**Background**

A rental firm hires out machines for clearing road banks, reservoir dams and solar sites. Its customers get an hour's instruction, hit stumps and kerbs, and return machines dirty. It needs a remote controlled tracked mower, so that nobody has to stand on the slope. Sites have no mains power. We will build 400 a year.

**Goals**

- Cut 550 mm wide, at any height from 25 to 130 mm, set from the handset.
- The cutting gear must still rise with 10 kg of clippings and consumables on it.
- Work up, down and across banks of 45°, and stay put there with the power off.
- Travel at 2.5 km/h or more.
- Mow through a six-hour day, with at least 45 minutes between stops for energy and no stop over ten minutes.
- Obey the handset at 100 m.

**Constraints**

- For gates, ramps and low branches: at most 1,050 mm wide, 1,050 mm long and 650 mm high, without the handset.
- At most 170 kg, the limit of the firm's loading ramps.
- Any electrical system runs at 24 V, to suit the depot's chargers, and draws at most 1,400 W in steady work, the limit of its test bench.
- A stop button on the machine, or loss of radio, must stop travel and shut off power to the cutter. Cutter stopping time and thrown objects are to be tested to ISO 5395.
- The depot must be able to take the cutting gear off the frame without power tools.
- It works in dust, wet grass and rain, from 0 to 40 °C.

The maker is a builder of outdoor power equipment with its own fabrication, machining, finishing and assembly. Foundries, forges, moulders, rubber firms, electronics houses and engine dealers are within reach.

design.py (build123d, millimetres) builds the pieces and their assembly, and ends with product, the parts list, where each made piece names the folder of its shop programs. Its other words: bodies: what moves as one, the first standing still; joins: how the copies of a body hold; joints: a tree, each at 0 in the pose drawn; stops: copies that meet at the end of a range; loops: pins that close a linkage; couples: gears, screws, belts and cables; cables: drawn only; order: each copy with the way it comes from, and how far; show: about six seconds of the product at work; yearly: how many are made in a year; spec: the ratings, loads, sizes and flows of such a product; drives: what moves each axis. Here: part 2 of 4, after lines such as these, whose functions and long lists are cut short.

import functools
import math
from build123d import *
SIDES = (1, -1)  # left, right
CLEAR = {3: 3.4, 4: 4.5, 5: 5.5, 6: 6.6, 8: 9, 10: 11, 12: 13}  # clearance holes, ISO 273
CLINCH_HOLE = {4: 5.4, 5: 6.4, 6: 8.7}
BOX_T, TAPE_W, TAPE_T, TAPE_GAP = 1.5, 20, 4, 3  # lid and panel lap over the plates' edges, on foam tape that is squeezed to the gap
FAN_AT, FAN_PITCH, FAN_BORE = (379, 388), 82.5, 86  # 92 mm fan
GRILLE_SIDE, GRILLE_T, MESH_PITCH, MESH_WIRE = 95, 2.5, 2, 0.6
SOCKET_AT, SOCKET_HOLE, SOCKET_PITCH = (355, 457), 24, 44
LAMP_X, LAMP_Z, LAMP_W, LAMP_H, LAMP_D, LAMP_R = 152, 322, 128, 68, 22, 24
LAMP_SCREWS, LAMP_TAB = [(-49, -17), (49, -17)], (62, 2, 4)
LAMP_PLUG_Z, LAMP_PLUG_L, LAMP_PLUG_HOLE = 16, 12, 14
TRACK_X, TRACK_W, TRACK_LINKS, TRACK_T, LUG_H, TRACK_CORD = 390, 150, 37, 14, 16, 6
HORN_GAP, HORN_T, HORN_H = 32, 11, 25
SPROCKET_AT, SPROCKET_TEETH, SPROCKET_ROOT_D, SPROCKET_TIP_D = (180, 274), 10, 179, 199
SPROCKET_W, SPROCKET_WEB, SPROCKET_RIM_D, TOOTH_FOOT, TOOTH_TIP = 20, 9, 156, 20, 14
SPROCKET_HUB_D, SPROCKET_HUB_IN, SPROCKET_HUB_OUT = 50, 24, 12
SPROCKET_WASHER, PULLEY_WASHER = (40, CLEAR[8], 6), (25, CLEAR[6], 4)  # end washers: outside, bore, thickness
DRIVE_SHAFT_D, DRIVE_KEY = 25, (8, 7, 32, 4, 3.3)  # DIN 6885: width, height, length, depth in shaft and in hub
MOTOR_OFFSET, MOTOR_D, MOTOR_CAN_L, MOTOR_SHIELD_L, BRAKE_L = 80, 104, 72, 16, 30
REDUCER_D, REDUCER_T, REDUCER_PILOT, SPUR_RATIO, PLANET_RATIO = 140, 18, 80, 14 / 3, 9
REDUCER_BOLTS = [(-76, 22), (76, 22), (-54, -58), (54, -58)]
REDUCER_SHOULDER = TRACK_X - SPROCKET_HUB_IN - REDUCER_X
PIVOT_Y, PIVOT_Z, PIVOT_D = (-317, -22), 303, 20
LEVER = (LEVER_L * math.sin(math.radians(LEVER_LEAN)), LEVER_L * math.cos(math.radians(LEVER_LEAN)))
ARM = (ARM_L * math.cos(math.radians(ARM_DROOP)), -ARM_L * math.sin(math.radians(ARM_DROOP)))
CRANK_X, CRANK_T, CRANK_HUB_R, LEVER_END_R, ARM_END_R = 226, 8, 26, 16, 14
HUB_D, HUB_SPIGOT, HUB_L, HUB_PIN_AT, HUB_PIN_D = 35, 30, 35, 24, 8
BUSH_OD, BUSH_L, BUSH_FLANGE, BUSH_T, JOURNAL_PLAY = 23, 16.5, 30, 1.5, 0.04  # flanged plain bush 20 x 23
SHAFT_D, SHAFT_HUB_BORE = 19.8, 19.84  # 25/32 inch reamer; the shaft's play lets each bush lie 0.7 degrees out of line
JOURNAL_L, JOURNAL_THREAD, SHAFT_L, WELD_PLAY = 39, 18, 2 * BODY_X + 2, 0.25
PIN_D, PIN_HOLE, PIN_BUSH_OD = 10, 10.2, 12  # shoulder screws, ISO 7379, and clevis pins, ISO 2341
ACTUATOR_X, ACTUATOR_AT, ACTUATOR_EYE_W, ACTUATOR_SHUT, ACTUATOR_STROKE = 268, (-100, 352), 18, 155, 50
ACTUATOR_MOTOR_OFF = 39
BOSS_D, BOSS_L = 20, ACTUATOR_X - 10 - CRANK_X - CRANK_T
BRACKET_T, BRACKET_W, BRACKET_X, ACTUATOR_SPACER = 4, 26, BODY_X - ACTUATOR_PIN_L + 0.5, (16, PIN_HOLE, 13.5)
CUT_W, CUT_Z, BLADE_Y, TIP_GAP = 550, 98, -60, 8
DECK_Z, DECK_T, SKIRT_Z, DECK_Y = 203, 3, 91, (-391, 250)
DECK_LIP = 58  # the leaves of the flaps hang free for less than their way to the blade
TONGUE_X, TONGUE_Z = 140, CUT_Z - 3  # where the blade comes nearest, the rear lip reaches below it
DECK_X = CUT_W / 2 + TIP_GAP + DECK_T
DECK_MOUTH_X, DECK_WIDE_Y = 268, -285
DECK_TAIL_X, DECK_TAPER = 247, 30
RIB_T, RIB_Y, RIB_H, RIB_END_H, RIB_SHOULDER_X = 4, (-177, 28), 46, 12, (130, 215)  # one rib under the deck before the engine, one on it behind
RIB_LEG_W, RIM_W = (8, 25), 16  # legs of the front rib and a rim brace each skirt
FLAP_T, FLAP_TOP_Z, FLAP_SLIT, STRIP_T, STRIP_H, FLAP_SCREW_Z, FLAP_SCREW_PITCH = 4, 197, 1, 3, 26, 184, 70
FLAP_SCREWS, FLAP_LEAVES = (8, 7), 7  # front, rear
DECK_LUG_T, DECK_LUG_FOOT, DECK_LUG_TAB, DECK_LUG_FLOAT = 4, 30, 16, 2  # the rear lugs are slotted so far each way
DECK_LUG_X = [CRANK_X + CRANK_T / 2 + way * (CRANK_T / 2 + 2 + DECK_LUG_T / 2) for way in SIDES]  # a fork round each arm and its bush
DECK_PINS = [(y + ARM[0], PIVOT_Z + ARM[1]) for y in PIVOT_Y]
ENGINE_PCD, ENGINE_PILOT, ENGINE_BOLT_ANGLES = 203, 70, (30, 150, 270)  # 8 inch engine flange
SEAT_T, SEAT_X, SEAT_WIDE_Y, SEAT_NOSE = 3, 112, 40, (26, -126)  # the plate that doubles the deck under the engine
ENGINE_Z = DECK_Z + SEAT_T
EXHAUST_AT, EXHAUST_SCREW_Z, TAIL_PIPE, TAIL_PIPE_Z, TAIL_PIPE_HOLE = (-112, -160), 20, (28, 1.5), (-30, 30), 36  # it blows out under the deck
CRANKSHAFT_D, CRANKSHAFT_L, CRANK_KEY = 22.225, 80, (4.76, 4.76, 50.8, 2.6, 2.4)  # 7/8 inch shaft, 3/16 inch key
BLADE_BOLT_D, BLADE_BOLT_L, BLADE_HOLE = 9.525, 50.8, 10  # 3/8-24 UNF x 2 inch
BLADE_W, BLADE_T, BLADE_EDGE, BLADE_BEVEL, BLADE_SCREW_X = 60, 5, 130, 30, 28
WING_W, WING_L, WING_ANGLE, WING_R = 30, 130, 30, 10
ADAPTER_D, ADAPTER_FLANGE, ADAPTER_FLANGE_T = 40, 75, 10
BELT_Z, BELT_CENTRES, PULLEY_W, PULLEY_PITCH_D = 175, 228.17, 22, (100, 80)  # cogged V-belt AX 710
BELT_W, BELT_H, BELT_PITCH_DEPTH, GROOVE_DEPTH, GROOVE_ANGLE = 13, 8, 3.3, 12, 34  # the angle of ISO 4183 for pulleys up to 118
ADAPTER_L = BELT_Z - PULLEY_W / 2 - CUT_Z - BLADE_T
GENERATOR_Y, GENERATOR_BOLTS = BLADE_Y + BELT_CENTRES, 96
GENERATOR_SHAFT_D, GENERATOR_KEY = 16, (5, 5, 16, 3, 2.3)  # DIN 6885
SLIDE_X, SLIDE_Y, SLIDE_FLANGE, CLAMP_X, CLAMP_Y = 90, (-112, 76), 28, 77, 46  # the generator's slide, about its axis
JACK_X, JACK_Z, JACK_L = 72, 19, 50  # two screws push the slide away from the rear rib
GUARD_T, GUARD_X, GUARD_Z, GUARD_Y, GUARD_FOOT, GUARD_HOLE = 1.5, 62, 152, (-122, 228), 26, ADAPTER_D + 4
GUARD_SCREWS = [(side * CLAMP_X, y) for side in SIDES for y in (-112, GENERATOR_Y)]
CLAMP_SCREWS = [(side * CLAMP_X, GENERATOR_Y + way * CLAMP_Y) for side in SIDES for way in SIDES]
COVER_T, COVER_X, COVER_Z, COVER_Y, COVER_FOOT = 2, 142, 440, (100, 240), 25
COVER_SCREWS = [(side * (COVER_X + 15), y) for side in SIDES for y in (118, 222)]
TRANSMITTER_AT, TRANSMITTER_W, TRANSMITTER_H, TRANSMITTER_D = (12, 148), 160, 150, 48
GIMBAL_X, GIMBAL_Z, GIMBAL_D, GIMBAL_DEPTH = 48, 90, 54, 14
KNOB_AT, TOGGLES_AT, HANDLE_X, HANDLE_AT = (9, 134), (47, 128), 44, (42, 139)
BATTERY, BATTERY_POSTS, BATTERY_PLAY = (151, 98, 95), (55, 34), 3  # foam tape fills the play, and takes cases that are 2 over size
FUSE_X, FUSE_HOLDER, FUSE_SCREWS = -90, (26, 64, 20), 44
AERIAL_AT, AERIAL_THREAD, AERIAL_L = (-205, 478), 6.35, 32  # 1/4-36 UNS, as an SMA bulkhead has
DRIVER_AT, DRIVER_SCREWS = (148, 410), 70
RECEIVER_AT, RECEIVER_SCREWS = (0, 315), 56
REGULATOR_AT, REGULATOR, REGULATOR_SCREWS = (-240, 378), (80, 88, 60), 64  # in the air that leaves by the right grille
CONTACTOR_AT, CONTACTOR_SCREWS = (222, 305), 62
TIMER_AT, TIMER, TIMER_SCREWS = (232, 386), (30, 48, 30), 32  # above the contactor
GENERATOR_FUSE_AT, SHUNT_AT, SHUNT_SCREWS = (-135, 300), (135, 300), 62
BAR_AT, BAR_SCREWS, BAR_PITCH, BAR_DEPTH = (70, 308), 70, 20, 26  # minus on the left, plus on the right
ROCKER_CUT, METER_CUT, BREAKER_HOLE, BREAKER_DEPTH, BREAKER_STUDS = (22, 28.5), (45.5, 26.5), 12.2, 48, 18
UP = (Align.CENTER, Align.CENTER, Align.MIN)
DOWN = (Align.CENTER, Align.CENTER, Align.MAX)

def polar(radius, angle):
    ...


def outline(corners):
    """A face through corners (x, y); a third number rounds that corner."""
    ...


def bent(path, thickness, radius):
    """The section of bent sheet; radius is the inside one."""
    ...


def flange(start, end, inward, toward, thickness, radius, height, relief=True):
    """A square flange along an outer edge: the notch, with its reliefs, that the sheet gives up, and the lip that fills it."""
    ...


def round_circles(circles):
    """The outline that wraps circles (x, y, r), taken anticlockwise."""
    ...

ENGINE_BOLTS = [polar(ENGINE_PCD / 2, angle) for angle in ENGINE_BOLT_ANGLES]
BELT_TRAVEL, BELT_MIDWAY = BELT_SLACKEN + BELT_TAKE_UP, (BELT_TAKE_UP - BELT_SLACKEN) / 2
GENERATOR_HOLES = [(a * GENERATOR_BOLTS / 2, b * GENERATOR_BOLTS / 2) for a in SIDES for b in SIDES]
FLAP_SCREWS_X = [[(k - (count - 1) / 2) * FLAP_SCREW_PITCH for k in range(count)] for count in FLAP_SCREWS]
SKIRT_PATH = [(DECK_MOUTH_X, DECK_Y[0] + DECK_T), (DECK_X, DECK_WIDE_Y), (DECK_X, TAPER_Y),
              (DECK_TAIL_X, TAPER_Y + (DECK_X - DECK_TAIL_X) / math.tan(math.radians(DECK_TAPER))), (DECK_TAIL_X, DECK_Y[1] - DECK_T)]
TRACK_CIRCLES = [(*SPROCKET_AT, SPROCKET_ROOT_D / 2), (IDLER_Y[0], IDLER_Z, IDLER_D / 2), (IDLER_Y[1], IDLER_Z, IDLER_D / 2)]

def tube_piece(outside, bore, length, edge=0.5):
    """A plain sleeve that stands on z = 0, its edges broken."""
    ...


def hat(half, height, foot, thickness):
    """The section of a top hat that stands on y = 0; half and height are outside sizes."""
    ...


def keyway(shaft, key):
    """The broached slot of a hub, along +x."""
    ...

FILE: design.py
# ---------------------------------------------------------------- lift


def make_crank_plate():
    """A bell crank about the origin: a short lever upward and a long arm rearward."""
    with BuildPart() as crank:
        with BuildSketch() as flat:
            add(round_circles([(0, 0, CRANK_HUB_R), (*LEVER, LEVER_END_R)]))
            add(round_circles([(0, 0, CRANK_HUB_R), (*ARM, ARM_END_R)]))
            fillet(flat.vertices().sort_by_distance((CRANK_HUB_R, CRANK_HUB_R / 2, 0))[0], 20)
            for at, d in (((0, 0), HUB_SPIGOT + WELD_PLAY), (LEVER, 8.4), (ARM, PIN_BUSH_OD)):
                with Locations(at):
                    Circle(d / 2, mode=Mode.SUBTRACT)
        extrude(amount=CRANK_T / 2, both=True)
    return crank.part


def crank_hub(bore):
    """The spigot, from z = 0, is welded into the crank plate."""
    with BuildPart() as hub:
        Cylinder(HUB_SPIGOT / 2, CRANK_T, align=UP)
        with Locations((0, 0, CRANK_T)):
            Cylinder(HUB_D / 2, HUB_L - CRANK_T, align=UP)
        Hole(bore / 2)
        rims = hub.edges().filter_by(GeomType.CIRCLE).group_by(Axis.Z)
        chamfer(rims[0] + rims[-1], 0.5)
    return hub.part


def make_front_hub():
    with BuildPart() as hub:
        add(crank_hub(SHAFT_HUB_BORE))
        with Locations((0, 0, HUB_PIN_AT)):
            Cylinder(HUB_PIN_D / 2, 2 * HUB_D, rotation=(90, 0, 0), mode=Mode.SUBTRACT)
    return hub.part


def make_rear_hub():
    return crank_hub(BUSH_OD)


def make_crank_boss():
    """Tapped M8 right through: the actuator's pin goes in at one end and the tie rod's bolt at the other."""
    with BuildPart() as boss:
        Cylinder(BOSS_D / 2, BOSS_L, align=UP)
        chamfer(boss.edges().filter_by(GeomType.CIRCLE), 0.5)
        Hole(4)
    return boss.part


def make_lift_shaft():
    with BuildPart() as shaft:
        Cylinder(SHAFT_D / 2, SHAFT_L)
        chamfer(shaft.edges().filter_by(GeomType.CIRCLE), 1)
        with Locations(*[(0, 0, side * (CRANK_X + HUB_PIN_AT)) for side in SIDES]):
            Cylinder(HUB_PIN_D / 2, 2 * PIVOT_D, rotation=(90, 0, 0), mode=Mode.SUBTRACT)
    return shaft.part


def make_actuator_spacer():
    return tube_piece(*ACTUATOR_SPACER)


# ---------------------------------------------------------------- deck


def make_deck_plate():
    """Top face on z = 0, origin on the blade's axis; a lip is folded down at each end."""
    front, rear = DECK_Y[0] - BLADE_Y, DECK_Y[1] - BLADE_Y
    left = [(DECK_MOUTH_X, front), (DECK_MOUTH_X, front + 2 * DECK_T), *((x, y - BLADE_Y, 2 * DECK_T) for x, y in SKIRT_PATH[1:-1]), (DECK_TAIL_X, rear)]
    tongue = [(TONGUE_X + DECK_Z - DECK_LIP - TONGUE_Z, -DECK_LIP), (TONGUE_X, TONGUE_Z - DECK_Z, 10)]
    with BuildPart() as deck:
        with BuildSketch(Plane.YZ):
            add(bent([(rear, -DECK_LIP), (rear, 0), (front, 0), (front, -DECK_LIP)], DECK_T, DECK_T))
        extrude(amount=DECK_X, both=True)
        with BuildSketch():
            add(outline(left + [(-x, *rest) for x, *rest in left[::-1]]))
            Circle(ENGINE_PILOT / 2 + 1, mode=Mode.SUBTRACT)
            with Locations(*ENGINE_BOLTS):
                Circle(CLEAR[8] / 2, mode=Mode.SUBTRACT)
            with Locations(EXHAUST_AT):
                Circle(TAIL_PIPE_HOLE / 2, mode=Mode.SUBTRACT)
            with Locations((0, BELT_CENTRES + BELT_MIDWAY)):  # room for the generator's shaft and for the heads of its bolts
                SlotCenterToCenter(BELT_TRAVEL, 24, rotation=90, mode=Mode.SUBTRACT)
                with Locations(*GENERATOR_HOLES):
                    SlotCenterToCenter(BELT_TRAVEL, 17, rotation=90, mode=Mode.SUBTRACT)
            with Locations(*[(x, y - BLADE_Y) for x, y in GUARD_SCREWS + COVER_SCREWS + CLAMP_SCREWS]):
                Circle(CLINCH_HOLE[6] / 2, mode=Mode.SUBTRACT)
            with Locations(*[(side * x, y - BLADE_Y) for side in SIDES for x in DECK_LUG_X for y, _ in DECK_PINS]):
                Rectangle(DECK_LUG_T + WELD_PLAY, DECK_LUG_TAB + WELD_PLAY, mode=Mode.SUBTRACT)
        extrude(amount=-DECK_LIP, mode=Mode.INTERSECT)
        with BuildSketch(Plane.XZ.offset(-rear)):
            add(outline([(-x, *rest) for x, *rest in tongue] + tongue[::-1]))
        extrude(amount=DECK_T)
        for y, screws in zip((front, rear - DECK_T), FLAP_SCREWS_X):
            with Locations(Plane.XZ.offset(-y)), Locations(*[(x, FLAP_SCREW_Z - DECK_Z) for x in screws]):
                Hole(CLEAR[8] / 2, depth=DECK_T)
    return deck.part


def make_deck_skirt():
    """The left wall about its middle height; turned over, it is the right one. Its ends are welded to the lips, and its corners clear their bends."""
    path, half = [Vector(x - DECK_X, y - BLADE_Y) for x, y in SKIRT_PATH], (DECK_Z - DECK_T - SKIRT_Z) / 2
    with BuildPart() as skirt:
        with BuildSketch():
            add(bent([(point.X, point.Y) for point in path], DECK_T, DECK_T))
        extrude(amount=half, both=True)
        chamfer([edge for end in (path[0], path[-1]) for z in (half, -half) for edge in skirt.edges().filter_by(lambda e: abs(e.length - DECK_T) < 0.01).sort_by_distance(end + (0, 0, z))[:1]], DECK_T)
    return skirt.part


def make_skirt_rim():
    """Lies flat against the outside of the skirt's lower edge; origin beside the blade's axis."""
    wide, knee, tail = [(x - DECK_X, y - BLADE_Y) for x, y in SKIRT_PATH[1:4]]
    with BuildPart() as rim:
        with BuildSketch():
            add(outline([wide, (RIM_W, wide[1] + RIM_W, 10), (RIM_W, knee[1] + 4, 20), (tail[0] + 5, tail[1] + 3, 2), tail, knee]))
        extrude(amount=RIB_T / 2, both=True)
    return rim.part


def make_front_rib():
    """Across the underside of the deck from skirt to skirt, with legs that pass the blade; its top edge is on y = 0."""
    half, foot = DECK_X - DECK_T, SKIRT_Z - DECK_Z + DECK_T
    left = [(half - 5, 0), (half, -5), (half, foot), (half - RIB_LEG_W[0], foot, 2), (half - RIB_LEG_W[1], -RIB_H, 25)]
    with BuildPart() as rib:
        with BuildSketch():
            add(outline(left + [(-x, *rest) for x, *rest in left[::-1]]))
        extrude(amount=RIB_T / 2, both=True)
    return rib.part


def make_rear_rib():
    """Stands on the deck between engine and generator; its ends stay under the lift arms and the side rails."""
    half = DECK_X - 10
    left = [(half, 0), (half, RIB_END_H, 4), (RIB_SHOULDER_X[1], RIB_END_H, 40), (RIB_SHOULDER_X[0], RIB_H, 40)]
    with BuildPart() as rib:
        with BuildSketch():
            add(outline(left + [(-x, *rest) for x, *rest in left[::-1]]))
        extrude(amount=RIB_T / 2, both=True)
    return rib.part


def make_engine_plate():
    """Doubles the deck from rib to rib and takes the engine's pilot; origin on the blade's axis."""
    left = [(SEAT_X, RIB_Y[1] - RIB_T / 2 - BLADE_Y), (SEAT_X, SEAT_WIDE_Y, 30), (*SEAT_NOSE, 20)]
    with BuildPart() as plate:
        with BuildSketch():
            add(outline(left + [(-x, *rest) for x, *rest in left[::-1]]))
            Circle(ENGINE_PILOT / 2 + 0.2, mode=Mode.SUBTRACT)
            with Locations(*ENGINE_BOLTS):
                Circle(CLEAR[8] / 2, mode=Mode.SUBTRACT)
        extrude(amount=SEAT_T)
    return plate.part


def fork_lug(travel):
    """Its tab stands in a slot of the deck; the pin can slide so far each way."""
    foot = DECK_Z - DECK_PINS[0][1]
    half = [(DECK_LUG_TAB / 2, foot - DECK_T), (DECK_LUG_TAB / 2, foot), (DECK_LUG_FOOT / 2, foot), (ARM_END_R - 1, ARM_END_R - 1, 12)]
    with BuildPart() as lug:
        with BuildSketch():
            add(outline(half + [(-x, *rest) for x, *rest in half[::-1]]))
            if travel:
                SlotCenterToCenter(2 * travel, PIN_HOLE, mode=Mode.SUBTRACT)
            else:
                Circle(PIN_HOLE / 2, mode=Mode.SUBTRACT)
        extrude(amount=DECK_LUG_T / 2, both=True)
    return lug.part


def make_deck_lug():
    return fork_lug(0)


def make_slotted_lug():
    """The front pins alone place the deck, so the two weldments needn't agree in pitch."""
    return fork_lug(DECK_LUG_FLOAT)


def make_generator_slide():
    """Origin on the generator's axis. The outer slots take the clamp screws, and the middle ones run on the nuts of the belt guard."""
    with BuildPart() as slide:
        with BuildSketch(Plane.YZ):
            add(bent([(SLIDE_Y[0], SLIDE_FLANGE), (SLIDE_Y[0], 0), (SLIDE_Y[1], 0)], SEAT_T, SEAT_T))
        extrude(amount=SLIDE_X, both=True)
        fillet(slide.edges().filter_by(Axis.Z).group_by(Axis.Y)[-1] + slide.edges().filter_by(Axis.Y).group_by(Axis.Z)[-1], 6)
        with BuildSketch():
            Circle(11)
            with Locations(*GENERATOR_HOLES):
                Circle(CLEAR[8] / 2)
            with Locations((0, -BELT_MIDWAY)):
                with GridLocations(2 * CLAMP_X, 2 * CLAMP_Y, 2, 2):
                    SlotCenterToCenter(BELT_TRAVEL, CLEAR[6], rotation=90)
                with GridLocations(2 * CLAMP_X, 0, 2, 1):
                    SlotCenterToCenter(BELT_TRAVEL, 12, rotation=90)
        extrude(amount=SEAT_T, mode=Mode.SUBTRACT)
        with Locations(Plane.XZ.offset(-SLIDE_Y[0])), Locations(*[(side * JACK_X, JACK_Z) for side in SIDES]):
            Hole(CLINCH_HOLE[6] / 2, depth=SEAT_T)
    return slide.part


def make_tail_pipe():
    """Slips over the silencer's outlet and passes through the deck without touching it; z = 0 is the engine's foot."""
    with BuildPart() as pipe:
        with BuildSketch(Plane.XY.offset(TAIL_PIPE_Z[0])):
            Circle(TAIL_PIPE[0] / 2)
            Circle(TAIL_PIPE[0] / 2 - TAIL_PIPE[1], mode=Mode.SUBTRACT)
        extrude(amount=TAIL_PIPE_Z[1] - TAIL_PIPE_Z[0])
        with BuildSketch(Plane.YZ), Locations((0, EXHAUST_SCREW_Z)):
            Circle(CLEAR[4] / 2)
        extrude(amount=-TAIL_PIPE[0], mode=Mode.SUBTRACT)
    return pipe.part


def flap_corners(half):
    """The outline of a flap, slit into leaves below the strip; origin on the line of screws."""
    top, hem, leaf = FLAP_TOP_Z - FLAP_SCREW_Z, SKIRT_Z - FLAP_SCREW_Z, 2 * half / FLAP_LEAVES
    slit = [(-FLAP_SLIT / 2, hem), (-FLAP_SLIT / 2, -STRIP_H / 2), (FLAP_SLIT / 2, -STRIP_H / 2), (FLAP_SLIT / 2, hem)]
    return [(-half, hem), *((k * leaf - half + x, y) for k in range(1, FLAP_LEAVES) for x, y in slit), (half, hem), (half, top, 3), (-half, top, 3)]


def flap(half, screws):
    with BuildPart() as rubber:
        with BuildSketch():
            add(outline(flap_corners(half)))
            with Locations(*[(x, 0) for x in screws]):
                Circle(CLEAR[8] / 2, mode=Mode.SUBTRACT)
        extrude(amount=FLAP_T)
    return rubber.part


def make_front_flap():
    return flap(DECK_MOUTH_X, FLAP_SCREWS_X[0])


def make_rear_flap():
    return flap(DECK_TAIL_X, FLAP_SCREWS_X[1])


def flap_strip(half, screws):
    with BuildPart() as strip:
        with BuildSketch():
            RectangleRounded(2 * half, STRIP_H, 3)
            with Locations(*[(x, 0) for x in screws]):
                Circle(CLEAR[8] / 2, mode=Mode.SUBTRACT)
        extrude(amount=STRIP_T)
    return strip.part


def make_front_strip():
    return flap_strip(DECK_MOUTH_X, FLAP_SCREWS_X[0])


def make_rear_strip():
    return flap_strip(DECK_TAIL_X, FLAP_SCREWS_X[1])


def make_generator_cover():
    middle = sum(COVER_Y) / 2
    with BuildPart() as cover:
        with BuildSketch(Plane.XZ):
            add(hat(COVER_X, COVER_Z - DECK_Z, COVER_FOOT, COVER_T))
        extrude(amount=COVER_Y[1] - middle, both=True)
        with Locations(*[(x, y - middle, COVER_T) for x, y in COVER_SCREWS]):
            Hole(CLEAR[6] / 2 + 0.2, depth=COVER_T)
    return cover.part


def make_belt_guard():
    """A closed pan under the belt, drawn as it hangs; origin on the blade's axis at the deck's underside."""
    front, rear = (y - BLADE_Y for y in GUARD_Y)
    depth, zone, end = DECK_Z - DECK_T - GUARD_Z, 2 * GUARD_T, GUARD_X - GUARD_T - 0.5
    with BuildPart() as guard:
        with BuildSketch(Plane((0, front, 0), (1, 0, 0), (0, 1, 0))):
            add(hat(GUARD_X, depth, GUARD_FOOT, GUARD_T))
        extrude(amount=rear - front)
        with Locations(*[(0, y, -depth) for y in (front, rear)]):  # corner reliefs, and room for the bends of the end walls
            Box(2 * GUARD_X, 2 * zone, 2 * zone, mode=Mode.SUBTRACT)
        for y, way in ((front, 1), (rear, -1)):
            add(flange((zone - GUARD_X + 0.5, y, -depth), (GUARD_X - zone - 0.5, y, -depth), (0, way, 0), (0, 0, 1), GUARD_T, GUARD_T, depth - 0.5)[1])
            with BuildSketch(Plane.XZ.offset(-y)), Locations((0, -0.5)):
                Rectangle(2 * end, depth - 0.5 - 2 * zone, align=(Align.CENTER, Align.MAX))
            extrude(amount=-way * GUARD_T)
        Hole(GUARD_HOLE / 2)
        with Locations(*[(x, y - BLADE_Y) for x, y in GUARD_SCREWS]):
            Hole(CLEAR[6] / 2 + 0.2)
        with BuildSketch():  # the feet pass the engine's bolts and the slide's nuts
            with Locations(*[(math.copysign(GUARD_X + GUARD_FOOT, x), y) for x, y in ENGINE_BOLTS[:2] + [(x, y - BLADE_Y) for x, y in CLAMP_SCREWS]]):
                RectangleRounded(2 * (GUARD_FOOT - 8), 18, 4)
        extrude(amount=-GUARD_T, mode=Mode.SUBTRACT)
    return guard.part


BLADE_HALF = math.sqrt((CUT_W / 2) ** 2 - (BLADE_W / 2) ** 2)  # the leading corners sweep the cutting width
BLADE_LAND = 0.4
WING_PLANE = Plane((BLADE_HALF - WING_L, BLADE_W / 2), (WING_L, -WING_W, 0), (0, 0, 1))


def make_blade():
    """An unbroken bar that turns clockwise seen from above: each end has a bevelled edge in front, and its trailing corner is pressed up as a wing."""
    knee, run = (WING_R + BLADE_T) * math.tan(math.radians(WING_ANGLE / 2)), (BLADE_T - BLADE_LAND) / math.tan(math.radians(BLADE_BEVEL))
    with BuildPart() as half:
        with BuildSketch(Plane(WING_PLANE.location * Plane.YZ.location)):
            add(bent([(-BLADE_HALF, 0), (knee, 0), (knee + BLADE_W, BLADE_W * math.tan(math.radians(WING_ANGLE)))], BLADE_T, WING_R))
        extrude(amount=BLADE_HALF, both=True)
        with BuildSketch():
            add(outline([(0, -BLADE_W / 2), (BLADE_HALF, -BLADE_W / 2), (BLADE_HALF, BLADE_W / 2, 5), (0, BLADE_W / 2)]))
        extrude(amount=BLADE_W, mode=Mode.INTERSECT)
        with BuildSketch(Plane.YZ.offset(BLADE_HALF)):
            add(outline([(-BLADE_W / 2, BLADE_LAND), (run - BLADE_W / 2, BLADE_T), (-BLADE_W / 2, BLADE_T)]))
        extrude(amount=-BLADE_EDGE, mode=Mode.SUBTRACT)
    with BuildPart() as blade:
        with PolarLocations(0, 2):
            add(half.part)
        Hole(BLADE_HOLE / 2)
        with GridLocations(2 * BLADE_SCREW_X, 0, 2, 1):
            Hole(CLEAR[8] / 2)
    return blade.part


def make_blade_adapter():
    """The blade lies on z = 0, held by the centre bolt and driven by two M8 screws."""
    with BuildPart() as adapter:
        Cylinder(ADAPTER_FLANGE / 2, ADAPTER_FLANGE_T, align=UP)
        Cylinder(ADAPTER_D / 2, ADAPTER_L, align=UP)
        Hole(CRANKSHAFT_D / 2)
        rims = adapter.edges().filter_by(GeomType.CIRCLE).group_by(Axis.Z)
        chamfer(rims[0] + rims[-1], 0.5)
        fillet(rims[1].sort_by(SortBy.RADIUS)[0], 2)
        extrude(keyway(CRANKSHAFT_D, CRANK_KEY), amount=ADAPTER_L, dir=(0, 0, 1), mode=Mode.SUBTRACT)
        with GridLocations(2 * BLADE_SCREW_X, 0, 2, 1):
            Hole(4)
    return adapter.part


def pulley_groove(pitch_d):
    """Rim radius, groove radius, and the groove's half widths at the rim and at its floor; section A, ISO 4183."""
    rim = pitch_d / 2 + BELT_PITCH_DEPTH
    return rim, rim - GROOVE_DEPTH, BELT_W / 2, BELT_W / 2 - GROOVE_DEPTH * math.tan(math.radians(GROOVE_ANGLE / 2))


def pulley(pitch_d, bore, key):
    rim, floor, mouth, foot = pulley_groove(pitch_d)
    half = [(bore / 2, PULLEY_W / 2 - 0.5), (bore / 2 + 0.5, PULLEY_W / 2), (rim - 0.5, PULLEY_W / 2), (rim, PULLEY_W / 2 - 0.5), (rim, mouth), (floor, foot)]
    with BuildPart() as sheave:
        with BuildSketch(Plane.XZ):
            add(outline(half + [(r, -z) for r, z in half[::-1]]))
        revolve(axis=Axis.Z)
        extrude(keyway(bore, key), amount=PULLEY_W / 2, both=True, mode=Mode.SUBTRACT)
    return sheave.part


def make_engine_pulley():
    return pulley(PULLEY_PITCH_D[0], CRANKSHAFT_D, CRANK_KEY)


def make_generator_pulley():
    return pulley(PULLEY_PITCH_D[1], GENERATOR_SHAFT_D, GENERATOR_KEY)


def make_pulley_washer():
    return tube_piece(*PULLEY_WASHER, edge=0)


# ---------------------------------------------------------------- rubber track (bought)


def track_runs():
    """The cord line, from where it meets the sprocket: for each wheel its circle, first normal, wrap, and the lengths of arc and straight."""
    following = TRACK_CIRCLES[1:] + TRACK_CIRCLES[:1]
    spans = [math.hypot(b[0] - a[0], b[1] - a[1]) for a, b in zip(TRACK_CIRCLES, following)]
    normals = [math.degrees(math.atan2(b[1] - a[1], b[0] - a[0]) - math.acos((a[2] - b[2]) / span)) for a, b, span in zip(TRACK_CIRCLES, following, spans)]
    runs = []
    for k, (a, b, span) in enumerate(zip(TRACK_CIRCLES, following, spans)):
        wrap = (normals[k] - normals[k - 1]) % 360
        runs.append((a, normals[k - 1], wrap, math.radians(wrap) * (a[2] + TRACK_CORD), math.sqrt(span**2 - (a[2] - b[2]) ** 2)))
    return runs


TRACK_LENGTH = sum(arc + straight for *_, arc, straight in track_runs())
TRACK_PITCH, TRACK_PHASE = TRACK_LENGTH / TRACK_LINKS, 27  # the phase is the way to the first tooth pocket
SPROCKET_TURN = track_runs()[0][1] + math.degrees(TRACK_PHASE / (SPROCKET_ROOT_D / 2 + TRACK_CORD))


def on_track(link):
    """A place on the track's inner face, so many pitches along: x across, y along, z outward."""
    left = (TRACK_PHASE + link * TRACK_PITCH) % TRACK_LENGTH
    for (y, z, r), first, wrap, arc, straight in track_runs():
        if left <= arc + straight:
            angle = first + wrap * min(left / arc, 1)
            at = Vector(0, y, z) + Vector(0, *polar(r, angle)) + Vector(0, *polar(max(left - arc, 0), angle + 90))
            return Plane(at, (1, 0, 0), (0, *polar(1, angle))).location
        left -= arc + straight


def make_track():
    """Two staggered rows of T-shaped blocks outside; two rows of guide horns and the pockets for the teeth inside."""
    with BuildPart() as block:
        with BuildSketch(Plane.XY.offset(TRACK_T - 4)):
            add(outline([(9, -19), (38, -16), (74, -23), (74, 12), (60, 15), (54, 31), (28, 31), (22, 16), (9, 14)]))
        with BuildSketch(Plane.XY.offset(TRACK_T + LUG_H)):
            add(outline([(20, -9), (40, -6), (69, -12), (69, 0), (53, 5), (48, 17), (35, 17), (31, 5), (20, 3)]))
        loft(ruled=True)
    with BuildPart() as horn:
        with BuildSketch(Plane.XY.offset(3)), Locations((HORN_GAP / 2 + HORN_T / 2, 0)):
            Rectangle(HORN_T, 26)
        with BuildSketch(Plane.XY.offset(-HORN_H)), Locations((HORN_GAP / 2 + HORN_T / 2 - 1, 0)):
            Rectangle(HORN_T - 6, 8)
        loft(ruled=True)
    grown = lambda by: round_circles([(y, z, r + by) for y, z, r in TRACK_CIRCLES])
    links, about = range(TRACK_LINKS), Rot(0, 0, 180)
    settled = lambda lug: Pos(0, 0, max(0, -lug.bounding_box().min.Z)) * lug  # where the belt bends up from the floor, the floor presses a block's edge in
    with BuildPart() as track:
        with BuildSketch(Plane.YZ):
            add(grown(TRACK_T))
            add(grown(0), mode=Mode.SUBTRACT)
        extrude(amount=TRACK_W / 2, both=True)
        with BuildSketch(Plane.YZ):  # the rib in the middle groove
            add(grown(TRACK_T + 3))
            add(grown(TRACK_T - 1), mode=Mode.SUBTRACT)
        extrude(amount=3, both=True)
        add([settled(on_track(k + 0.25) * block.part) for k in links] + [settled(on_track(k + 0.75) * about * block.part) for k in links])
        with Locations(*[on_track(k + 0.5) * turn for k in links for turn in (Location(), about)]):
            add(horn.part)
        with Locations(*[on_track(k) * Pos(0, 0, 3.5) for k in links]):
            Box(SPROCKET_W + 4, TOOTH_FOOT + 4, 14, mode=Mode.SUBTRACT)
    return track.part


# ---------------------------------------------------------------- gearmotor (bought): z = 0 is its mounting face, the motor lies above the output

MOTOR_BACK = -REDUCER_T - MOTOR_CAN_L
BRAKE_FACE = MOTOR_BACK - MOTOR_SHIELD_L
REDUCER_BEARINGS = (38, 57)
REDUCER_END = REDUCER_SHOULDER + SPROCKET_HUB_IN + SPROCKET_HUB_OUT - 0.5


def make_reducer_case():
    with BuildPart() as case:
        with BuildSketch():
            Circle(REDUCER_D / 2)
            with Locations((0, MOTOR_OFFSET)):
                Circle(MOTOR_D / 2)
            for x, y in REDUCER_BOLTS:
                add(round_circles([(0.75 * x, 0.75 * y, 15), (x, y, 10)]))
        extrude(amount=-REDUCER_T)
        Cylinder(REDUCER_PILOT / 2, 40, align=UP)
        Cylinder(33, REDUCER_SHOULDER - 3, align=UP)
        with Locations((0, MOTOR_OFFSET)), PolarLocations(38, 2, 25, 260):
            Cylinder(4, 2.5, align=UP)  # heads of the motor's tie bolts
        with Locations((0, 0, 3 - REDUCER_T)):
            Cylinder(REDUCER_D / 2 - 4, REDUCER_T - 6, align=UP, mode=Mode.SUBTRACT)
            Cylinder(35, REDUCER_T + 33, align=UP, mode=Mode.SUBTRACT)
            with Locations((0, MOTOR_OFFSET)):
                Cylinder(18, REDUCER_T - 6, align=UP, mode=Mode.SUBTRACT)
                Cylinder(6.05, 8, mode=Mode.SUBTRACT)
            Cylinder(5.05, 8, mode=Mode.SUBTRACT)
        Cylinder(27.5, REDUCER_SHOULDER, align=UP, mode=Mode.SUBTRACT)
        with Locations(*REDUCER_BOLTS):
            Hole(4)
    return case.part

def make_reducer_wheel():
    """The spur wheel with the sun pinion."""
    with BuildPart() as spur:  # without teeth
        with Locations((0, 0, -4)):
            Cylinder(MOTOR_OFFSET * SPUR_RATIO / (SPUR_RATIO + 1) - 0.3, 10, align=DOWN)
            Cylinder(5, 13.5, align=DOWN)
            Cylinder(4.2, 26, align=UP)
    return spur.part


def make_reducer_output():
    """Planets, carrier and output shaft, with its keyway toward +x."""
    with BuildPart() as shaft:
        with Locations((0, 0, 23)):
            Cylinder(33, 12, align=UP)
            Cylinder(14.97, REDUCER_SHOULDER - 23, align=UP)
            Cylinder(DRIVE_SHAFT_D / 2 - 0.01, REDUCER_END - 23, align=UP)
            with PolarLocations(19.6, 3):
                Cylinder(15, 18, align=DOWN)
        chamfer(shaft.edges().sort_by(Axis.Z)[-1], 0.8)
        with BuildSketch(Plane.YZ.offset(DRIVE_SHAFT_D / 2 - DRIVE_KEY[3])), Locations((0, REDUCER_SHOULDER + 18)):
            SlotOverall(DRIVE_KEY[2], DRIVE_KEY[0], rotation=90)
        extrude(amount=DRIVE_KEY[1], mode=Mode.SUBTRACT)
        with Locations((0, 0, REDUCER_END)):
            Hole(4, depth=24)
    return shaft.part


def make_reducer_bearing():
    return tube_piece(55, 30, 13, 0.6)  # 6006


def make_output_lip_seal():
    """30 x 55 x 7, open toward the gears at z = 0; the lip is drawn into the shaft that it presses on."""
    with BuildPart() as seal:
        with BuildSketch(Plane.XZ):
            add(outline([(27.7, 0), (27.7, 7), (16.5, 7), (16.4, 5), (14.7, 2), (16.6, 0.4), (17.4, 1), (17, 5), (24, 5), (24.5, 0)]))
        revolve(axis=Axis.Z)
    return seal.part


def make_motor_can():
    with BuildPart() as can:
        with BuildSketch():
            Circle(MOTOR_D / 2 - 1.5)
            Circle(MOTOR_D / 2 - 5, mode=Mode.SUBTRACT)
        extrude(amount=-MOTOR_CAN_L)
        with BuildSketch(Plane.XY.offset(-8)):  # four ferrite magnets
            Circle(MOTOR_D / 2 - 4)
            Circle(37, mode=Mode.SUBTRACT)
            with PolarLocations(0, 2, angular_range=180):
                Rectangle(MOTOR_D, 18, mode=Mode.SUBTRACT)
        extrude(amount=-52)
    return can.part


def make_motor_shield():
    """Carries the brushes, and the cable gland on top."""
    with BuildPart() as shield:
        Cylinder(MOTOR_D / 2, MOTOR_SHIELD_L, align=DOWN)
        fillet(shield.edges().sort_by(Axis.Z)[0], 3)
        with Locations((0, MOTOR_D / 2, -MOTOR_SHIELD_L / 2)):
            Cylinder(7.5, 14, rotation=(90, 0, 0))
        Cylinder(17, 9, align=DOWN, mode=Mode.SUBTRACT)
        Hole(6.05)
    return shield.part


def make_motor_brake():
    with BuildPart() as brake:
        Cylinder(38, BRAKE_L, align=DOWN)
        fillet(brake.edges().sort_by(Axis.Z)[0], 3)
        Cylinder(29, 8, align=DOWN, mode=Mode.SUBTRACT)
        Hole(6.05, depth=20)
    return brake.part


def make_motor_armature():
    """Pinion, core, commutator and brake disc on one shaft."""
    with BuildPart() as armature:
        for radius, top, length in ((6, -4, -BRAKE_FACE + 12), (MOTOR_OFFSET / (SPUR_RATIO + 1) - 0.3, -4, 10), (36, -REDUCER_T - 10, 48), (15, MOTOR_BACK + 11, 18), (28, BRAKE_FACE - 1, 6)):
            with Locations((0, 0, top)):
                Cylinder(radius, length, align=DOWN)
    return armature.part


# ---------------------------------------------------------------- linear actuator (bought): rear pin on the origin, rod along z, motor toward -x


def make_actuator_housing():
    with BuildPart() as housing:
        with BuildSketch(Plane.XY.offset(16)), Locations((-ACTUATOR_MOTOR_OFF / 2, 0)):
            RectangleRounded(ACTUATOR_MOTOR_OFF + 42, 42, 15)
        extrude(amount=26)
        fillet(housing.edges().group_by(Axis.Z)[0], 4)
        with BuildSketch(Plane.XY.offset(36)), Locations((-ACTUATOR_MOTOR_OFF / 2, 0)):  # seam between the gear case and its cover
            RectangleRounded(ACTUATOR_MOTOR_OFF + 44, 44, 16)
            RectangleRounded(ACTUATOR_MOTOR_OFF + 41, 41, 14.5, mode=Mode.SUBTRACT)
        extrude(amount=0.8, mode=Mode.SUBTRACT)
        with BuildSketch(Plane.XY.offset(42)):
            RectangleRounded(34, 34, 11)
        extrude(amount=82)
        with Locations((-ACTUATOR_MOTOR_OFF / 2, 0, 42)), GridLocations(0, 32, 1, 2):
            Cylinder(4, 3, align=UP)  # screws of the gear case
            with Locations((0, 0, 3)):
                Hole(1.5, depth=2)
        with BuildSketch(Plane.XZ):
            add(outline([(-10, -10, 10), (10, -10, 10), (10, 17), (-10, 17)]))
            Circle(PIN_D / 2 + 0.1, mode=Mode.SUBTRACT)
        extrude(amount=ACTUATOR_EYE_W / 2, both=True)
        with Locations((-ACTUATOR_MOTOR_OFF, 0, 16)):
            Cylinder(5, 7, align=DOWN)  # cable gland
        with Locations((0, 0, 42)):
            Cylinder(10.05, 82, align=UP, mode=Mode.SUBTRACT)
            Cylinder(12.1, ACTUATOR_STROKE + 8, align=UP, mode=Mode.SUBTRACT)  # the nut's travel
            Cylinder(5, 76, align=UP)  # lead screw
    return housing.part


def make_actuator_motor():
    with BuildPart() as motor:
        with Locations((-ACTUATOR_MOTOR_OFF, 0, 42)):
            Cylinder(19, 74, align=UP)
        fillet(motor.edges().sort_by(Axis.Z)[-1], 3)
        with Locations((-ACTUATOR_MOTOR_OFF, 0, 116)):
            Cylinder(4, 2.5, align=UP)  # bearing cap
            with PolarLocations(12.5, 2):
                Cylinder(2.5, 1.5, align=UP)  # heads of the tie screws
    return motor.part


def make_actuator_wiper():
    with BuildPart() as cap:
        with BuildSketch(Plane.XY.offset(124)):
            RectangleRounded(34, 34, 11)
        extrude(amount=12)
        chamfer(cap.edges().group_by(Axis.Z)[-1], 3)
        with Locations(cap.faces().sort_by(Axis.Z)[-1]):
            Hole(10.05)
    return cap.part


def make_actuator_rod():
    """Origin on its eye."""
    with BuildPart() as rod:
        with Locations((0, 0, 11)):
            Cylinder(10, ACTUATOR_SHUT - 31, align=DOWN)
        chamfer(rod.edges().sort_by(Axis.Z)[-1], 2)
        with Locations((0, 0, 42 - ACTUATOR_SHUT)):
            Cylinder(12, 8, align=UP)  # nut
        with GridLocations(0, ACTUATOR_EYE_W + 4, 1, 2):
            Box(20, 4, 24, mode=Mode.SUBTRACT)
        Cylinder(PIN_D / 2 + 0.1, 20, rotation=(90, 0, 0), mode=Mode.SUBTRACT)
        with Locations((0, 0, -20)):
            Cylinder(5.2, ACTUATOR_SHUT, align=DOWN, mode=Mode.SUBTRACT)
    return rod.part


# ---------------------------------------------------------------- engine and generator (bought): z = 0 is their foot, the cylinder points forward

BORE_Z, COWL_Z = 75, 125
CRANK_SHOULDER = BELT_Z + PULLEY_W / 2 - ENGINE_Z
CRANK_KEY_Z = CRANK_SHOULDER - 3 - CRANK_KEY[2] / 2
OIL_FILLER = (138, 12, 150)
OUTLET_D, OUTLET_WALL = 24.9, 3


def make_engine_block():
    with BuildPart() as block:
        with BuildSketch():
            Circle(84)
            for x, y in ENGINE_BOLTS:
                add(round_circles([(0.7 * x, 0.7 * y, 24), (x, y, 13)]))
        extrude(amount=26)
        Cylinder(ENGINE_PILOT / 2, 8, align=DOWN)
        with BuildSketch(Plane.XY.offset(26)):
            RectangleRounded(158, 158, 48)
        extrude(amount=COWL_Z - 26)
        with BuildSketch(Plane.XZ.offset(60)), Locations((0, BORE_Z)):
            Circle(43)
        extrude(amount=105)
        with BuildSketch(*[Plane.XZ.offset(y) for y in range(88, 160, 10)]), Locations((0, BORE_Z)):
            RectangleRounded(114, 96, 16)  # fins
        extrude(amount=3)
        with BuildSketch(Plane.XZ.offset(164)), Locations((0, BORE_Z)):
            RectangleRounded(106, 92, 14)  # head
        extrude(amount=26)
        with BuildSketch(Plane.XZ.offset(190)), Locations((0, BORE_Z)):
            RectangleRounded(82, 76, 18)  # rocker cover
        extrude(amount=24, taper=10)
        with Locations((78, -172, BORE_Z)):
            Cylinder(17, 56, rotation=(0, 90, 0))  # carburettor
        with Locations((84, -172, BORE_Z - 10)):
            Cylinder(19, 34, align=DOWN)  # float bowl
        with Locations((-98, 40, COWL_Z)):
            Cylinder(28, 88, align=DOWN)  # starter motor
        with BuildSketch(Plane.XZ.offset(-OIL_FILLER[1])):
            add(bent([(74, 34), (OIL_FILLER[0] + 10, 34), (OIL_FILLER[0] + 10, OIL_FILLER[2])], 20, 20))  # oil filler neck
        extrude(amount=10, both=True)
        with Locations((0, 0, 14)):
            Cylinder(68, COWL_Z - 26, align=UP, mode=Mode.SUBTRACT)
        with BuildSketch(Plane.XZ), Locations((0, BORE_Z - 4)):
            Circle(37.5)  # bore 75, stroke 50.6
        extrude(amount=162, mode=Mode.SUBTRACT)
        Hole(12.55)
        with Locations(*ENGINE_BOLTS):
            Cylinder(4, 24, align=UP, mode=Mode.SUBTRACT)
    return block.part


def make_engine_cowl():
    """Fan cowl with the recoil starter, the 1.5 litre tank and the air cleaner."""
    with BuildPart() as cowl:
        with BuildSketch(Plane.XY.offset(COWL_Z)):
            add(round_circles([(0, 0, 116), (-38, -152, 32), (38, -152, 32)]))
        extrude(amount=72)
        fillet(cowl.edges().group_by(Axis.Z)[-1], 24)
        with BuildSketch(Plane.XZ):
            add(outline([(0, 190), (90, 190), (84, 236, 16), (0, 236)]))
        revolve(axis=Axis.Z)
        with BuildSketch(Plane.XZ):
            add(outline([(0, COWL_Z), (104, COWL_Z), (104, 180), (84, 192), (80, 232, 14), (0, 232)]))
        revolve(axis=Axis.Z, mode=Mode.SUBTRACT)
        with Locations((0, 0, 228)), PolarLocations(63, 24):
            Box(50, 6, 22, mode=Mode.SUBTRACT)  # air inlet
        with BuildSketch(Plane.XY.offset(COWL_Z)):
            add(outline([(-122, 62, 8), (-88, 70), (-40, 104), (40, 104), (88, 70), (122, 62, 8), (122, 152, 40), (-122, 152, 40)]))
        extrude(amount=82)
        with Locations((-72, 116, COWL_Z + 82)):
            Cylinder(26, 20, align=UP)  # tank cap
        with BuildSketch(Plane.XY.offset(44)), Locations((130, -142)):
            RectangleRounded(48, 112, 16)  # air cleaner
        extrude(amount=96)
        with Locations((90, -120, 133)):
            Box(60, 30, 14)  # breather duct
        with Locations((96, 40, 212)):
            Box(50, 14, 12)
        with Locations((124, 40, 214)):
            Cylinder(8, 74, rotation=(90, 0, 0))  # starter grip
    return cowl.part


def make_engine_silencer():
    with BuildPart() as silencer:
        with Locations((-112, -138, BORE_Z)):
            Box(62, 120, 86)
        fillet(silencer.edges(), 14)
        with Locations((-68, -177, BORE_Z)):
            Cylinder(11, 30, rotation=(0, 90, 0))
        with Locations((*EXHAUST_AT, 10)):  # the outlet points down, and is tapped for the tail pipe's screw
            Cylinder(OUTLET_D / 2, 24, align=UP)
            Cylinder(OUTLET_D / 2 - OUTLET_WALL, 50, align=UP, mode=Mode.SUBTRACT)
        with BuildSketch(Plane.YZ.offset(EXHAUST_AT[0])), Locations((EXHAUST_AT[1], EXHAUST_SCREW_Z)):
            Circle(2)
        extrude(amount=-OUTLET_D, mode=Mode.SUBTRACT)
    return silencer.part


def make_engine_oil_cap():
    with BuildPart() as cap:
        with BuildSketch():
            Circle(18)
            with PolarLocations(20, 8):
                Circle(4, mode=Mode.SUBTRACT)
        extrude(amount=16)
    return cap.part


def make_engine_crankshaft():
    """With its webs and the fan flywheel; the keyway lies toward +x."""
    with BuildPart() as crank:
        with Locations((0, 0, CRANK_SHOULDER)):
            Cylinder(CRANKSHAFT_D / 2 - 0.01, CRANKSHAFT_L + CRANK_SHOULDER, align=DOWN)
            Cylinder(12.5, 200, align=UP)
        chamfer(crank.edges().sort_by(Axis.Z)[0], 0.8)
        with Locations((0, 0, BORE_Z - 4)):
            Box(30, 30, 26, mode=Mode.SUBTRACT)
            with Locations((0, -25.3)):
                Cylinder(15, 30)
            with Locations((0, 0, -21), (0, 0, 21)):
                Cylinder(50, 16)
        with Locations((0, 0, COWL_Z + 8)):
            Cylinder(84, 20, align=UP)
            with PolarLocations(64, 14):
                Box(36, 3, 42, align=UP)
        with BuildSketch(Plane.YZ.offset(CRANKSHAFT_D / 2 - CRANK_KEY[3])), Locations((0, CRANK_KEY_Z)):
            SlotOverall(CRANK_KEY[2], CRANK_KEY[0], rotation=90)
        extrude(amount=CRANK_KEY[1], mode=Mode.SUBTRACT)
        with Locations((0, 0, -CRANKSHAFT_L)):
            Cylinder(BLADE_BOLT_D / 2, 30, align=UP, mode=Mode.SUBTRACT)
    return crank.part


GENERATOR_END = BELT_Z - PULLEY_W / 2 + 0.5 - ENGINE_Z


def make_generator_housing():
    with BuildPart() as housing:
        with BuildSketch():
            RectangleRounded(GENERATOR_BOLTS + 22, GENERATOR_BOLTS + 22, 11)
        extrude(amount=14)
        Cylinder(52, 140, align=UP)
        fillet(housing.edges().sort_by(Axis.Z)[-1], 10)
        with Locations((0, 0, 24)), PolarLocations(54, 18):
            Box(8, 3, 96, align=UP)  # cooling ribs
        with Locations((0, 0, 24)):
            Cylinder(33, 96, align=UP, mode=Mode.SUBTRACT)
        Cylinder(10.05, 130, align=UP, mode=Mode.SUBTRACT)
        with Locations(*GENERATOR_HOLES):
            Hole(4)
    return housing.part


def make_generator_rotor():
    with BuildPart() as rotor:
        with Locations((0, 0, CRANK_SHOULDER)):
            Cylinder(GENERATOR_SHAFT_D / 2 - 0.01, CRANK_SHOULDER - GENERATOR_END, align=DOWN)
            Cylinder(10, 146, align=UP)
        chamfer(rotor.edges().sort_by(Axis.Z)[0], 0.6)
        with Locations((0, 0, 24.5)):
            Cylinder(32, 95, align=UP)
        with BuildSketch(Plane.YZ.offset(GENERATOR_SHAFT_D / 2 - GENERATOR_KEY[3])), Locations((0, BELT_Z - ENGINE_Z)):
            SlotOverall(GENERATOR_KEY[2], GENERATOR_KEY[0], rotation=90)
        extrude(amount=GENERATOR_KEY[1], mode=Mode.SUBTRACT)
        with Locations((0, 0, GENERATOR_END)):
            Cylinder(3, 18, align=UP, mode=Mode.SUBTRACT)
    return rotor.part


def make_v_belt():
    """Round the engine's pulley on the origin and the generator's behind it."""
    narrow = BELT_W / 2 - BELT_H * math.tan(math.radians(GROOVE_ANGLE / 2))
    ring = lambda by, z: Pos(0, 0, z) * round_circles([(0, y, d / 2 + by) for y, d in zip((0, BELT_CENTRES), PULLEY_PITCH_D)])
    with BuildPart() as belt:
        extrude(ring(BELT_PITCH_DEPTH, 0), amount=BELT_W / 2, both=True)
        inner = BELT_PITCH_DEPTH - BELT_H
        loft([ring(BELT_PITCH_DEPTH + 2, -BELT_W / 2 - 2 * (BELT_W / 2 - narrow) / BELT_H), ring(inner, -narrow), ring(inner, narrow),
              ring(BELT_PITCH_DEPTH + 2, BELT_W / 2 + 2 * (BELT_W / 2 - narrow) / BELT_H)], ruled=True, mode=Mode.SUBTRACT)
    return belt.part


# ---------------------------------------------------------------- lamps and transmitter (bought)

LAMP_WINDOW = (84, 42)


def make_lamp_base():
    """Base plate and ribbed reflector; the lamp looks along z."""
    with BuildPart() as base:
        with BuildSketch():
            RectangleRounded(LAMP_W, LAMP_H, LAMP_R)
        extrude(amount=5)
        with BuildSketch():
            RectangleRounded(*LAMP_WINDOW, 7)
        extrude(amount=LAMP_D - 6)
        with Locations((0, 0, LAMP_D - 6)), GridLocations(0, 9, 1, 4):
            Cylinder(3, LAMP_WINDOW[0] - 8, rotation=(0, 90, 0), mode=Mode.SUBTRACT)
        with Locations((0, -13.5, 5)), GridLocations(14, 0, 3, 1):
            Box(1.5, 8, LAMP_D - 11, align=UP)  # webs between the lower diodes
        with Locations((0, LAMP_PLUG_Z)):
            Cylinder(LAMP_PLUG_HOLE / 2 - 1, LAMP_PLUG_L, align=DOWN)  # socket for the lead's sealed plug
        with Locations(*LAMP_SCREWS):
            Hole(CLEAR[4] / 2)
    return base.part


def make_lamp_rim():
    with BuildPart() as rim:
        with BuildSketch(Plane.XY.offset(5)):
            RectangleRounded(LAMP_W - 4, LAMP_H - 4, LAMP_R - 2)
        extrude(amount=LAMP_D - 5)
        fillet(rim.edges().group_by(Axis.Z)[-1], 6)
        with Locations((0, 0, 5)), GridLocations(0, LAMP_H - LAMP_TAB[1], 1, 2):
            Box(*LAMP_TAB, align=UP)  # catches that hold the rim on the base
        with BuildSketch():
            RectangleRounded(*LAMP_WINDOW, 7)
        extrude(amount=LAMP_D, mode=Mode.SUBTRACT)
        with Locations((0, 0, LAMP_D)), Locations(*LAMP_SCREWS):
            CounterBoreHole(CLEAR[4] / 2, 4.3, 5)
    return rim.part


def make_lamp_lens():
    with BuildPart() as lens:
        with BuildSketch(Plane.XY.offset(LAMP_D - 6)):
            RectangleRounded(*LAMP_WINDOW, 7)
        extrude(amount=6)
        with Locations((0, 0, LAMP_D - 6)):
            Box(LAMP_WINDOW[0] - 6, LAMP_WINDOW[1] - 6, 8, mode=Mode.SUBTRACT)
        with Locations((0, 0, LAMP_D)), GridLocations(0, 9, 1, 5):
            Cylinder(0.8, LAMP_WINDOW[0] - 12, rotation=(0, 90, 0), mode=Mode.SUBTRACT)  # flutes
    return lens.part


SWITCH_FIELD = [(30, 120, 3), (68, 120, 3), (58, 136, 6), (30, 141, 3)]


def make_transmitter_case():
    """Stands on z = 0 with its face on y = 0, looking forward."""
    half = [(TRANSMITTER_W / 2 - 6, 0, 12), (TRANSMITTER_W / 2, 70, 200), (TRANSMITTER_W / 2 - 2, TRANSMITTER_H - 14, 26), (30, TRANSMITTER_H, 30)]
    with BuildPart() as case:
        with BuildSketch(Plane.XZ):
            add(outline(half + [(-x, z, r) for x, z, r in half[::-1]]))
        extrude(amount=-TRANSMITTER_D)
        fillet(case.edges().group_by(Axis.Y)[0] + case.edges().group_by(Axis.Y)[-1], 7)
        with BuildSketch(Plane.XY.offset(TRANSMITTER_H - 4)), Locations((0, 20)):
            RectangleRounded(62, 30, 10)  # aerial housing
        extrude(amount=20, taper=12)
        with BuildSketch(Plane.XZ):
            with Locations(*[(side * GIMBAL_X, GIMBAL_Z) for side in SIDES]):
                Circle(GIMBAL_D / 2)
        extrude(amount=-GIMBAL_DEPTH, mode=Mode.SUBTRACT)
        with Locations(*[(side * HANDLE_X, *HANDLE_AT) for side in SIDES]):
            Cylinder(2, 20, align=UP, mode=Mode.SUBTRACT)
        with BuildSketch(Plane.XZ):
            for side in SIDES:
                add(outline([(side * x, z, r) for x, z, r in SWITCH_FIELD]))
            with Locations((0, 102)):
                RectangleRounded(32, 42, 5)
            with Locations((0, 32)):
                RectangleRounded(76, 34, 4)  # display
        extrude(amount=-1.5, mode=Mode.SUBTRACT)
        with BuildSketch(Plane.XZ.offset(-1.5)), Locations((0, 97)):
            RectangleRounded(22, 20, 5)  # power button
        extrude(amount=3)
    return case.part


def make_transmitter_gimbal():
    """Looks along z, from the floor of its recess."""
    with BuildPart() as gimbal:
        Cylinder(GIMBAL_D / 2, 15, align=UP)
        with Locations((0, 0, 15)):
            Cone(17, GIMBAL_D / 2 - 3, 8, align=DOWN, mode=Mode.SUBTRACT)
        with Locations((0, 0, 7)):
            Box(32, 14, 4, align=UP)
            Cylinder(2, 22, align=UP)
        with Locations((0, 0, 24)):
            Cylinder(4, 12, align=UP)  # stick
    return gimbal.part


def make_transmitter_knob():
    with BuildPart() as knob:
        Cone(6.5, 5, 11, align=UP)
        fillet(knob.edges().sort_by(Axis.Z)[-1], 1.5)
    return knob.part


def make_transmitter_switches():
    """The plate in each upper corner, with two toggles; origin on the floor of its recess."""
    with BuildPart() as plate:
        with BuildSketch():
            RectangleRounded(26, 13, 4)
        extrude(amount=1.5)
        with GridLocations(13, 0, 2, 1):
            Cylinder(4, 4, align=UP)
            Cone(1.4, 2, 16, align=UP)
    return plate.part


def make_transmitter_handle():
    with BuildPart() as handle:
        with BuildLine(Plane.XZ) as bow:
            FilletPolyline((-HANDLE_X, 0), (-HANDLE_X, 21), (HANDLE_X, 21), (HANDLE_X, 0), radius=8)
        with BuildSketch(), Locations((-HANDLE_X, 0)):
            Circle(2)
        sweep(path=bow.line)
    return handle.part


# ---------------------------------------------------------------- electrical parts (bought): z = 0 is the wall or panel that carries them


def wall_unit(width, height, depth, screws):
    """A housing on a foot that has two M4 holes, one above the other."""
    with BuildPart() as unit:
        with BuildSketch():
            RectangleRounded(min(width, 26), screws + 12, 4)
        extrude(amount=8)
        with BuildSketch():
            RectangleRounded(width, height, 4)
        extrude(amount=depth)
        with GridLocations(0, screws, 1, 2):
            Cylinder(2, 8, align=UP, mode=Mode.SUBTRACT)
    return unit.part


def make_motor_driver():
    with BuildPart() as driver:
        add(wall_unit(96, 84, 38, DRIVER_SCREWS))
        with Locations((0, 0, 38)), GridLocations(0, 9, 1, 8):
            Box(96, 5, 24, mode=Mode.SUBTRACT)  # heat sink
        with Locations((0, -47, 18)):
            Box(60, 10, 14)  # battery and motor terminals
    return driver.part


def make_receiver():
    with BuildPart() as receiver:
        add(wall_unit(28, 46, 15, RECEIVER_SCREWS))
        with Locations((0, 0, 15)):
            Box(9, 26, 6, mode=Mode.SUBTRACT)  # servo plugs
    return receiver.part


def make_aerial():
    """A right-angle stub that stands up in front of the wall."""
    with BuildPart() as aerial:
        Cylinder(5.5, 16, align=UP)
        with BuildSketch(Plane.XZ), Locations((0, 10)):
            Circle(4.5)
        extrude(amount=-AERIAL_L)
        fillet(aerial.edges().sort_by(Axis.Y)[-1], 3)
        Cylinder(AERIAL_THREAD / 2, 7, align=DOWN)
    return aerial.part


def make_charge_regulator():
    """Its fins lie along the air's way; the terminals are underneath."""
    width, height, depth = REGULATOR
    with BuildPart() as regulator:
        add(wall_unit(*REGULATOR, REGULATOR_SCREWS))
        with Locations((0, 0, depth)), GridLocations(0, 9, 1, 9):
            Box(width, 6, depth, mode=Mode.SUBTRACT)
        with Locations((0, -height / 2 - 5, 16)):
            Box(width - 12, 10, 20)
    return regulator.part


def make_fuse_holder():
    """For a bolt-down fuse, its cover shut."""
    with BuildPart() as holder:
        add(wall_unit(*FUSE_HOLDER, FUSE_SCREWS))
        fillet(holder.edges().group_by(Axis.Z)[-1], 3)
    return holder.part


def make_bus_bar():
    """Four M6 studs on one brass bar, in an insulating foot."""
    with BuildPart() as bar:
        add(wall_unit(24, 90, 12, BAR_SCREWS))
        with Locations((0, 0, 12)), GridLocations(0, BAR_PITCH, 1, 4):
            Cylinder(3, BAR_DEPTH - 12, align=UP)
            Cylinder(5.5, 9, align=UP)
    return bar.part


def make_battery_shunt():
    with BuildPart() as shunt:
        add(wall_unit(24, 76, 12, SHUNT_SCREWS))
        with Locations((0, 0, 12)):
            Box(14, 2 * BAR_PITCH, 4, align=UP)
            with GridLocations(0, 2 * BAR_PITCH, 1, 2):
                Box(18, 18, 8, align=UP)
                Cylinder(3, BAR_DEPTH - 12, align=UP)
    return shunt.part


def make_stop_timer():
    return wall_unit(*TIMER, TIMER_SCREWS)


def make_contactor():
    with BuildPart() as contactor:
        add(wall_unit(44, 46, 44, CONTACTOR_SCREWS))
        with Locations((0, 0, 44)), GridLocations(22, 0, 2, 1):
            Cylinder(3, 14, align=UP)
            Cylinder(5.5, 5, align=UP)
    return contactor.part


def make_battery():
    with BuildPart() as battery:
        with BuildSketch():
            RectangleRounded(BATTERY[0], BATTERY[1], 4)
        extrude(amount=BATTERY[2])
        fillet(battery.edges().group_by(Axis.Z)[0], 2)
        with Locations((BATTERY_POSTS[0], 0, BATTERY[2])), GridLocations(0, 2 * BATTERY_POSTS[1], 1, 2):
            Cylinder(6, 3, align=UP)  # posts with their M5 screws
            Cylinder(4.25, 6, align=UP)
    return battery.part


def make_fan_frame():
    with BuildPart() as frame:
        with BuildSketch(Plane.XY, Plane.XY.offset(21)):
            RectangleRounded(92, 92, 4)
        extrude(amount=4)
        Cylinder(45.8, 25, align=UP)
        Cylinder(44.1, 25, align=UP, mode=Mode.SUBTRACT)
        Cylinder(18.5, 3, align=UP)
        Cylinder(1.5, 20, align=UP)
        with PolarLocations(31, 4):
            Box(28, 4.2, 3, align=UP)
        with GridLocations(FAN_PITCH, FAN_PITCH, 2, 2):
            Cylinder(4.5, 25, align=UP)
            Hole(2.15)
    return frame.part


def make_fan_rotor():
    with BuildPart() as rotor:
        with Locations((0, 0, 14)):
            Cylinder(18.5, 21)
            with PolarLocations(29.5, 7):
                Box(24, 22, 1.2, rotation=(40, 0, 0))
        Cylinder(1.53, 20.5, align=UP, mode=Mode.SUBTRACT)
    return rotor.part


def make_fan_grille():
    """A dust filter for a 92 mm fan: fine mesh in a pressed frame."""
    wires = round(FAN_BORE / MESH_PITCH)
    with BuildPart() as grille:
        with BuildSketch():
            RectangleRounded(GRILLE_SIDE, GRILLE_SIDE, 4)
        extrude(amount=GRILLE_T)
        chamfer(grille.edges().group_by(Axis.Z)[-1], 0.8)
        with BuildSketch():
            RectangleRounded(FAN_BORE, FAN_BORE, 18)
        extrude(amount=GRILLE_T, mode=Mode.SUBTRACT)
        for z, turn in ((0.4, 0), (1, 90)):
            with BuildSketch(Plane.XY.offset(z).rotated((0, 0, turn))), GridLocations(MESH_PITCH, 0, wires, 1):
                Rectangle(MESH_WIRE, FAN_BORE + 2)
            extrude(amount=0.5)
        with GridLocations(FAN_PITCH, FAN_PITCH, 2, 2):
            Hole(CLEAR[4] / 2)
    return grille.part


def make_charging_socket():
    """Oval flange, with the cap closed."""
    with BuildPart() as socket:
        with BuildSketch():
            add(round_circles([(-SOCKET_PITCH / 2, 0, 7), (0, 0, 15)]))
            add(round_circles([(SOCKET_PITCH / 2, 0, 7), (0, 0, 15)]))
        extrude(amount=3)
        Cylinder(14.5, 12, align=UP)
        fillet(socket.edges().sort_by(Axis.Z)[-1], 3)
        with Locations((0, 13, 8)):
            Cylinder(2.5, 24, rotation=(0, 90, 0))  # hinge of the cap
        Cylinder(SOCKET_HOLE / 2 - 0.2, 24, align=DOWN)
        with GridLocations(SOCKET_PITCH, 0, 2, 1):
            Hole(CLEAR[4] / 2)
    return socket.part


def panel_part(head, rise, barrel, depth):
    """A round head in front of the panel and a threaded barrel behind it."""
    with BuildPart() as part:
        Cylinder(head / 2, rise, align=UP)
        fillet(part.edges().sort_by(Axis.Z)[-1], 0.4 * rise)
        Cylinder(barrel / 2, depth, align=DOWN)
    return part.part


def make_stop_button_body():
    return panel_part(29.5, 11, 22, 47)


def make_stop_button_head():
    with BuildPart() as head:
        with Locations((0, 0, 20)):
            Cylinder(20, 19, align=UP)
        fillet(head.edges().sort_by(Axis.Z)[-1], 9.5)
        with Locations((0, 0, 11)):
            Cylinder(9, 10, align=UP)
    return head.part


def make_push_button():
    with BuildPart() as button:
        add(panel_part(25, 2.2, 22, 30))
        Cylinder(8.5, 2.8, align=UP)
        with Locations((0, 0, -30)), GridLocations(5.5, 0, 3, 1):
            Box(0.5, 2.8, 7, align=DOWN)
    return button.part


def make_indicator():
    return panel_part(29, 12, 22, 42)


def make_circuit_breaker():
    with BuildPart() as breaker:
        Cylinder(4.5, 18, align=UP)
        fillet(breaker.edges().sort_by(Axis.Z)[-1], 1.5)
        Cylinder(6, 10, align=UP)
        Cylinder(6, BOX_T, align=DOWN)
        with Locations((0, 0, -BOX_T)):
            Box(30, 17, 38, align=DOWN)
            with GridLocations(BREAKER_STUDS, 0, 2, 1):
                Cylinder(2.5, BREAKER_DEPTH, align=DOWN)  # M5 studs
    return breaker.part


def snap_in(cut, rim, depth):
    """A rectangular instrument whose catches hold behind the panel."""
    with BuildPart() as part:
        with BuildSketch():
            RectangleRounded(cut[0] + 3, cut[1] + 2.5, 1.5)
        extrude(amount=rim)
        Box(cut[0] - 0.2, cut[1] - 0.2, depth, align=DOWN)
        with BuildSketch(Plane.YZ):
            for way in SIDES:
                add(outline([(way * (cut[1] / 2 - 1), -BOX_T), (way * (cut[1] / 2 + 0.5), -BOX_T), (way * (cut[1] / 2 - 1), -12)]))
        extrude(amount=4, both=True)
    return part.part


def make_rocker_switch():
    with BuildPart() as switch:
        add(snap_in(ROCKER_CUT, 2.2, 17))
        with Locations((0, 0, 2.5)):
            Box(ROCKER_CUT[0] - 3, ROCKER_CUT[1] - 4, 4, rotation=(8, 0, 0))
    return switch.part


def make_voltmeter():
    with BuildPart() as meter:
        add(snap_in(METER_CUT, 2.5, 20))
        with Locations((0, 0, 2.5)):
            Box(36, 16, 1, mode=Mode.SUBTRACT)
    return meter.part


def entry_plug(hole, ways):
    """A closed plug that is alike on both sides of the wall; each way (x, y, d) grips one cable."""
    half = [(0, 4.5), (hole / 2 - 1, 4.5), (hole / 2 + 1.5, BOX_T / 2 + 1), (hole / 2 + 1.5, BOX_T / 2), (hole / 2, BOX_T / 2)]
    with BuildPart() as plug:
        with BuildSketch(Plane.XZ):
            add(outline(half + [(r, -z) for r, z in half[::-1]]))
        revolve(axis=Axis.Z)
        for x, y, d in ways:
            with Locations((x, y)):
                Hole(d / 2)
    return plug.part
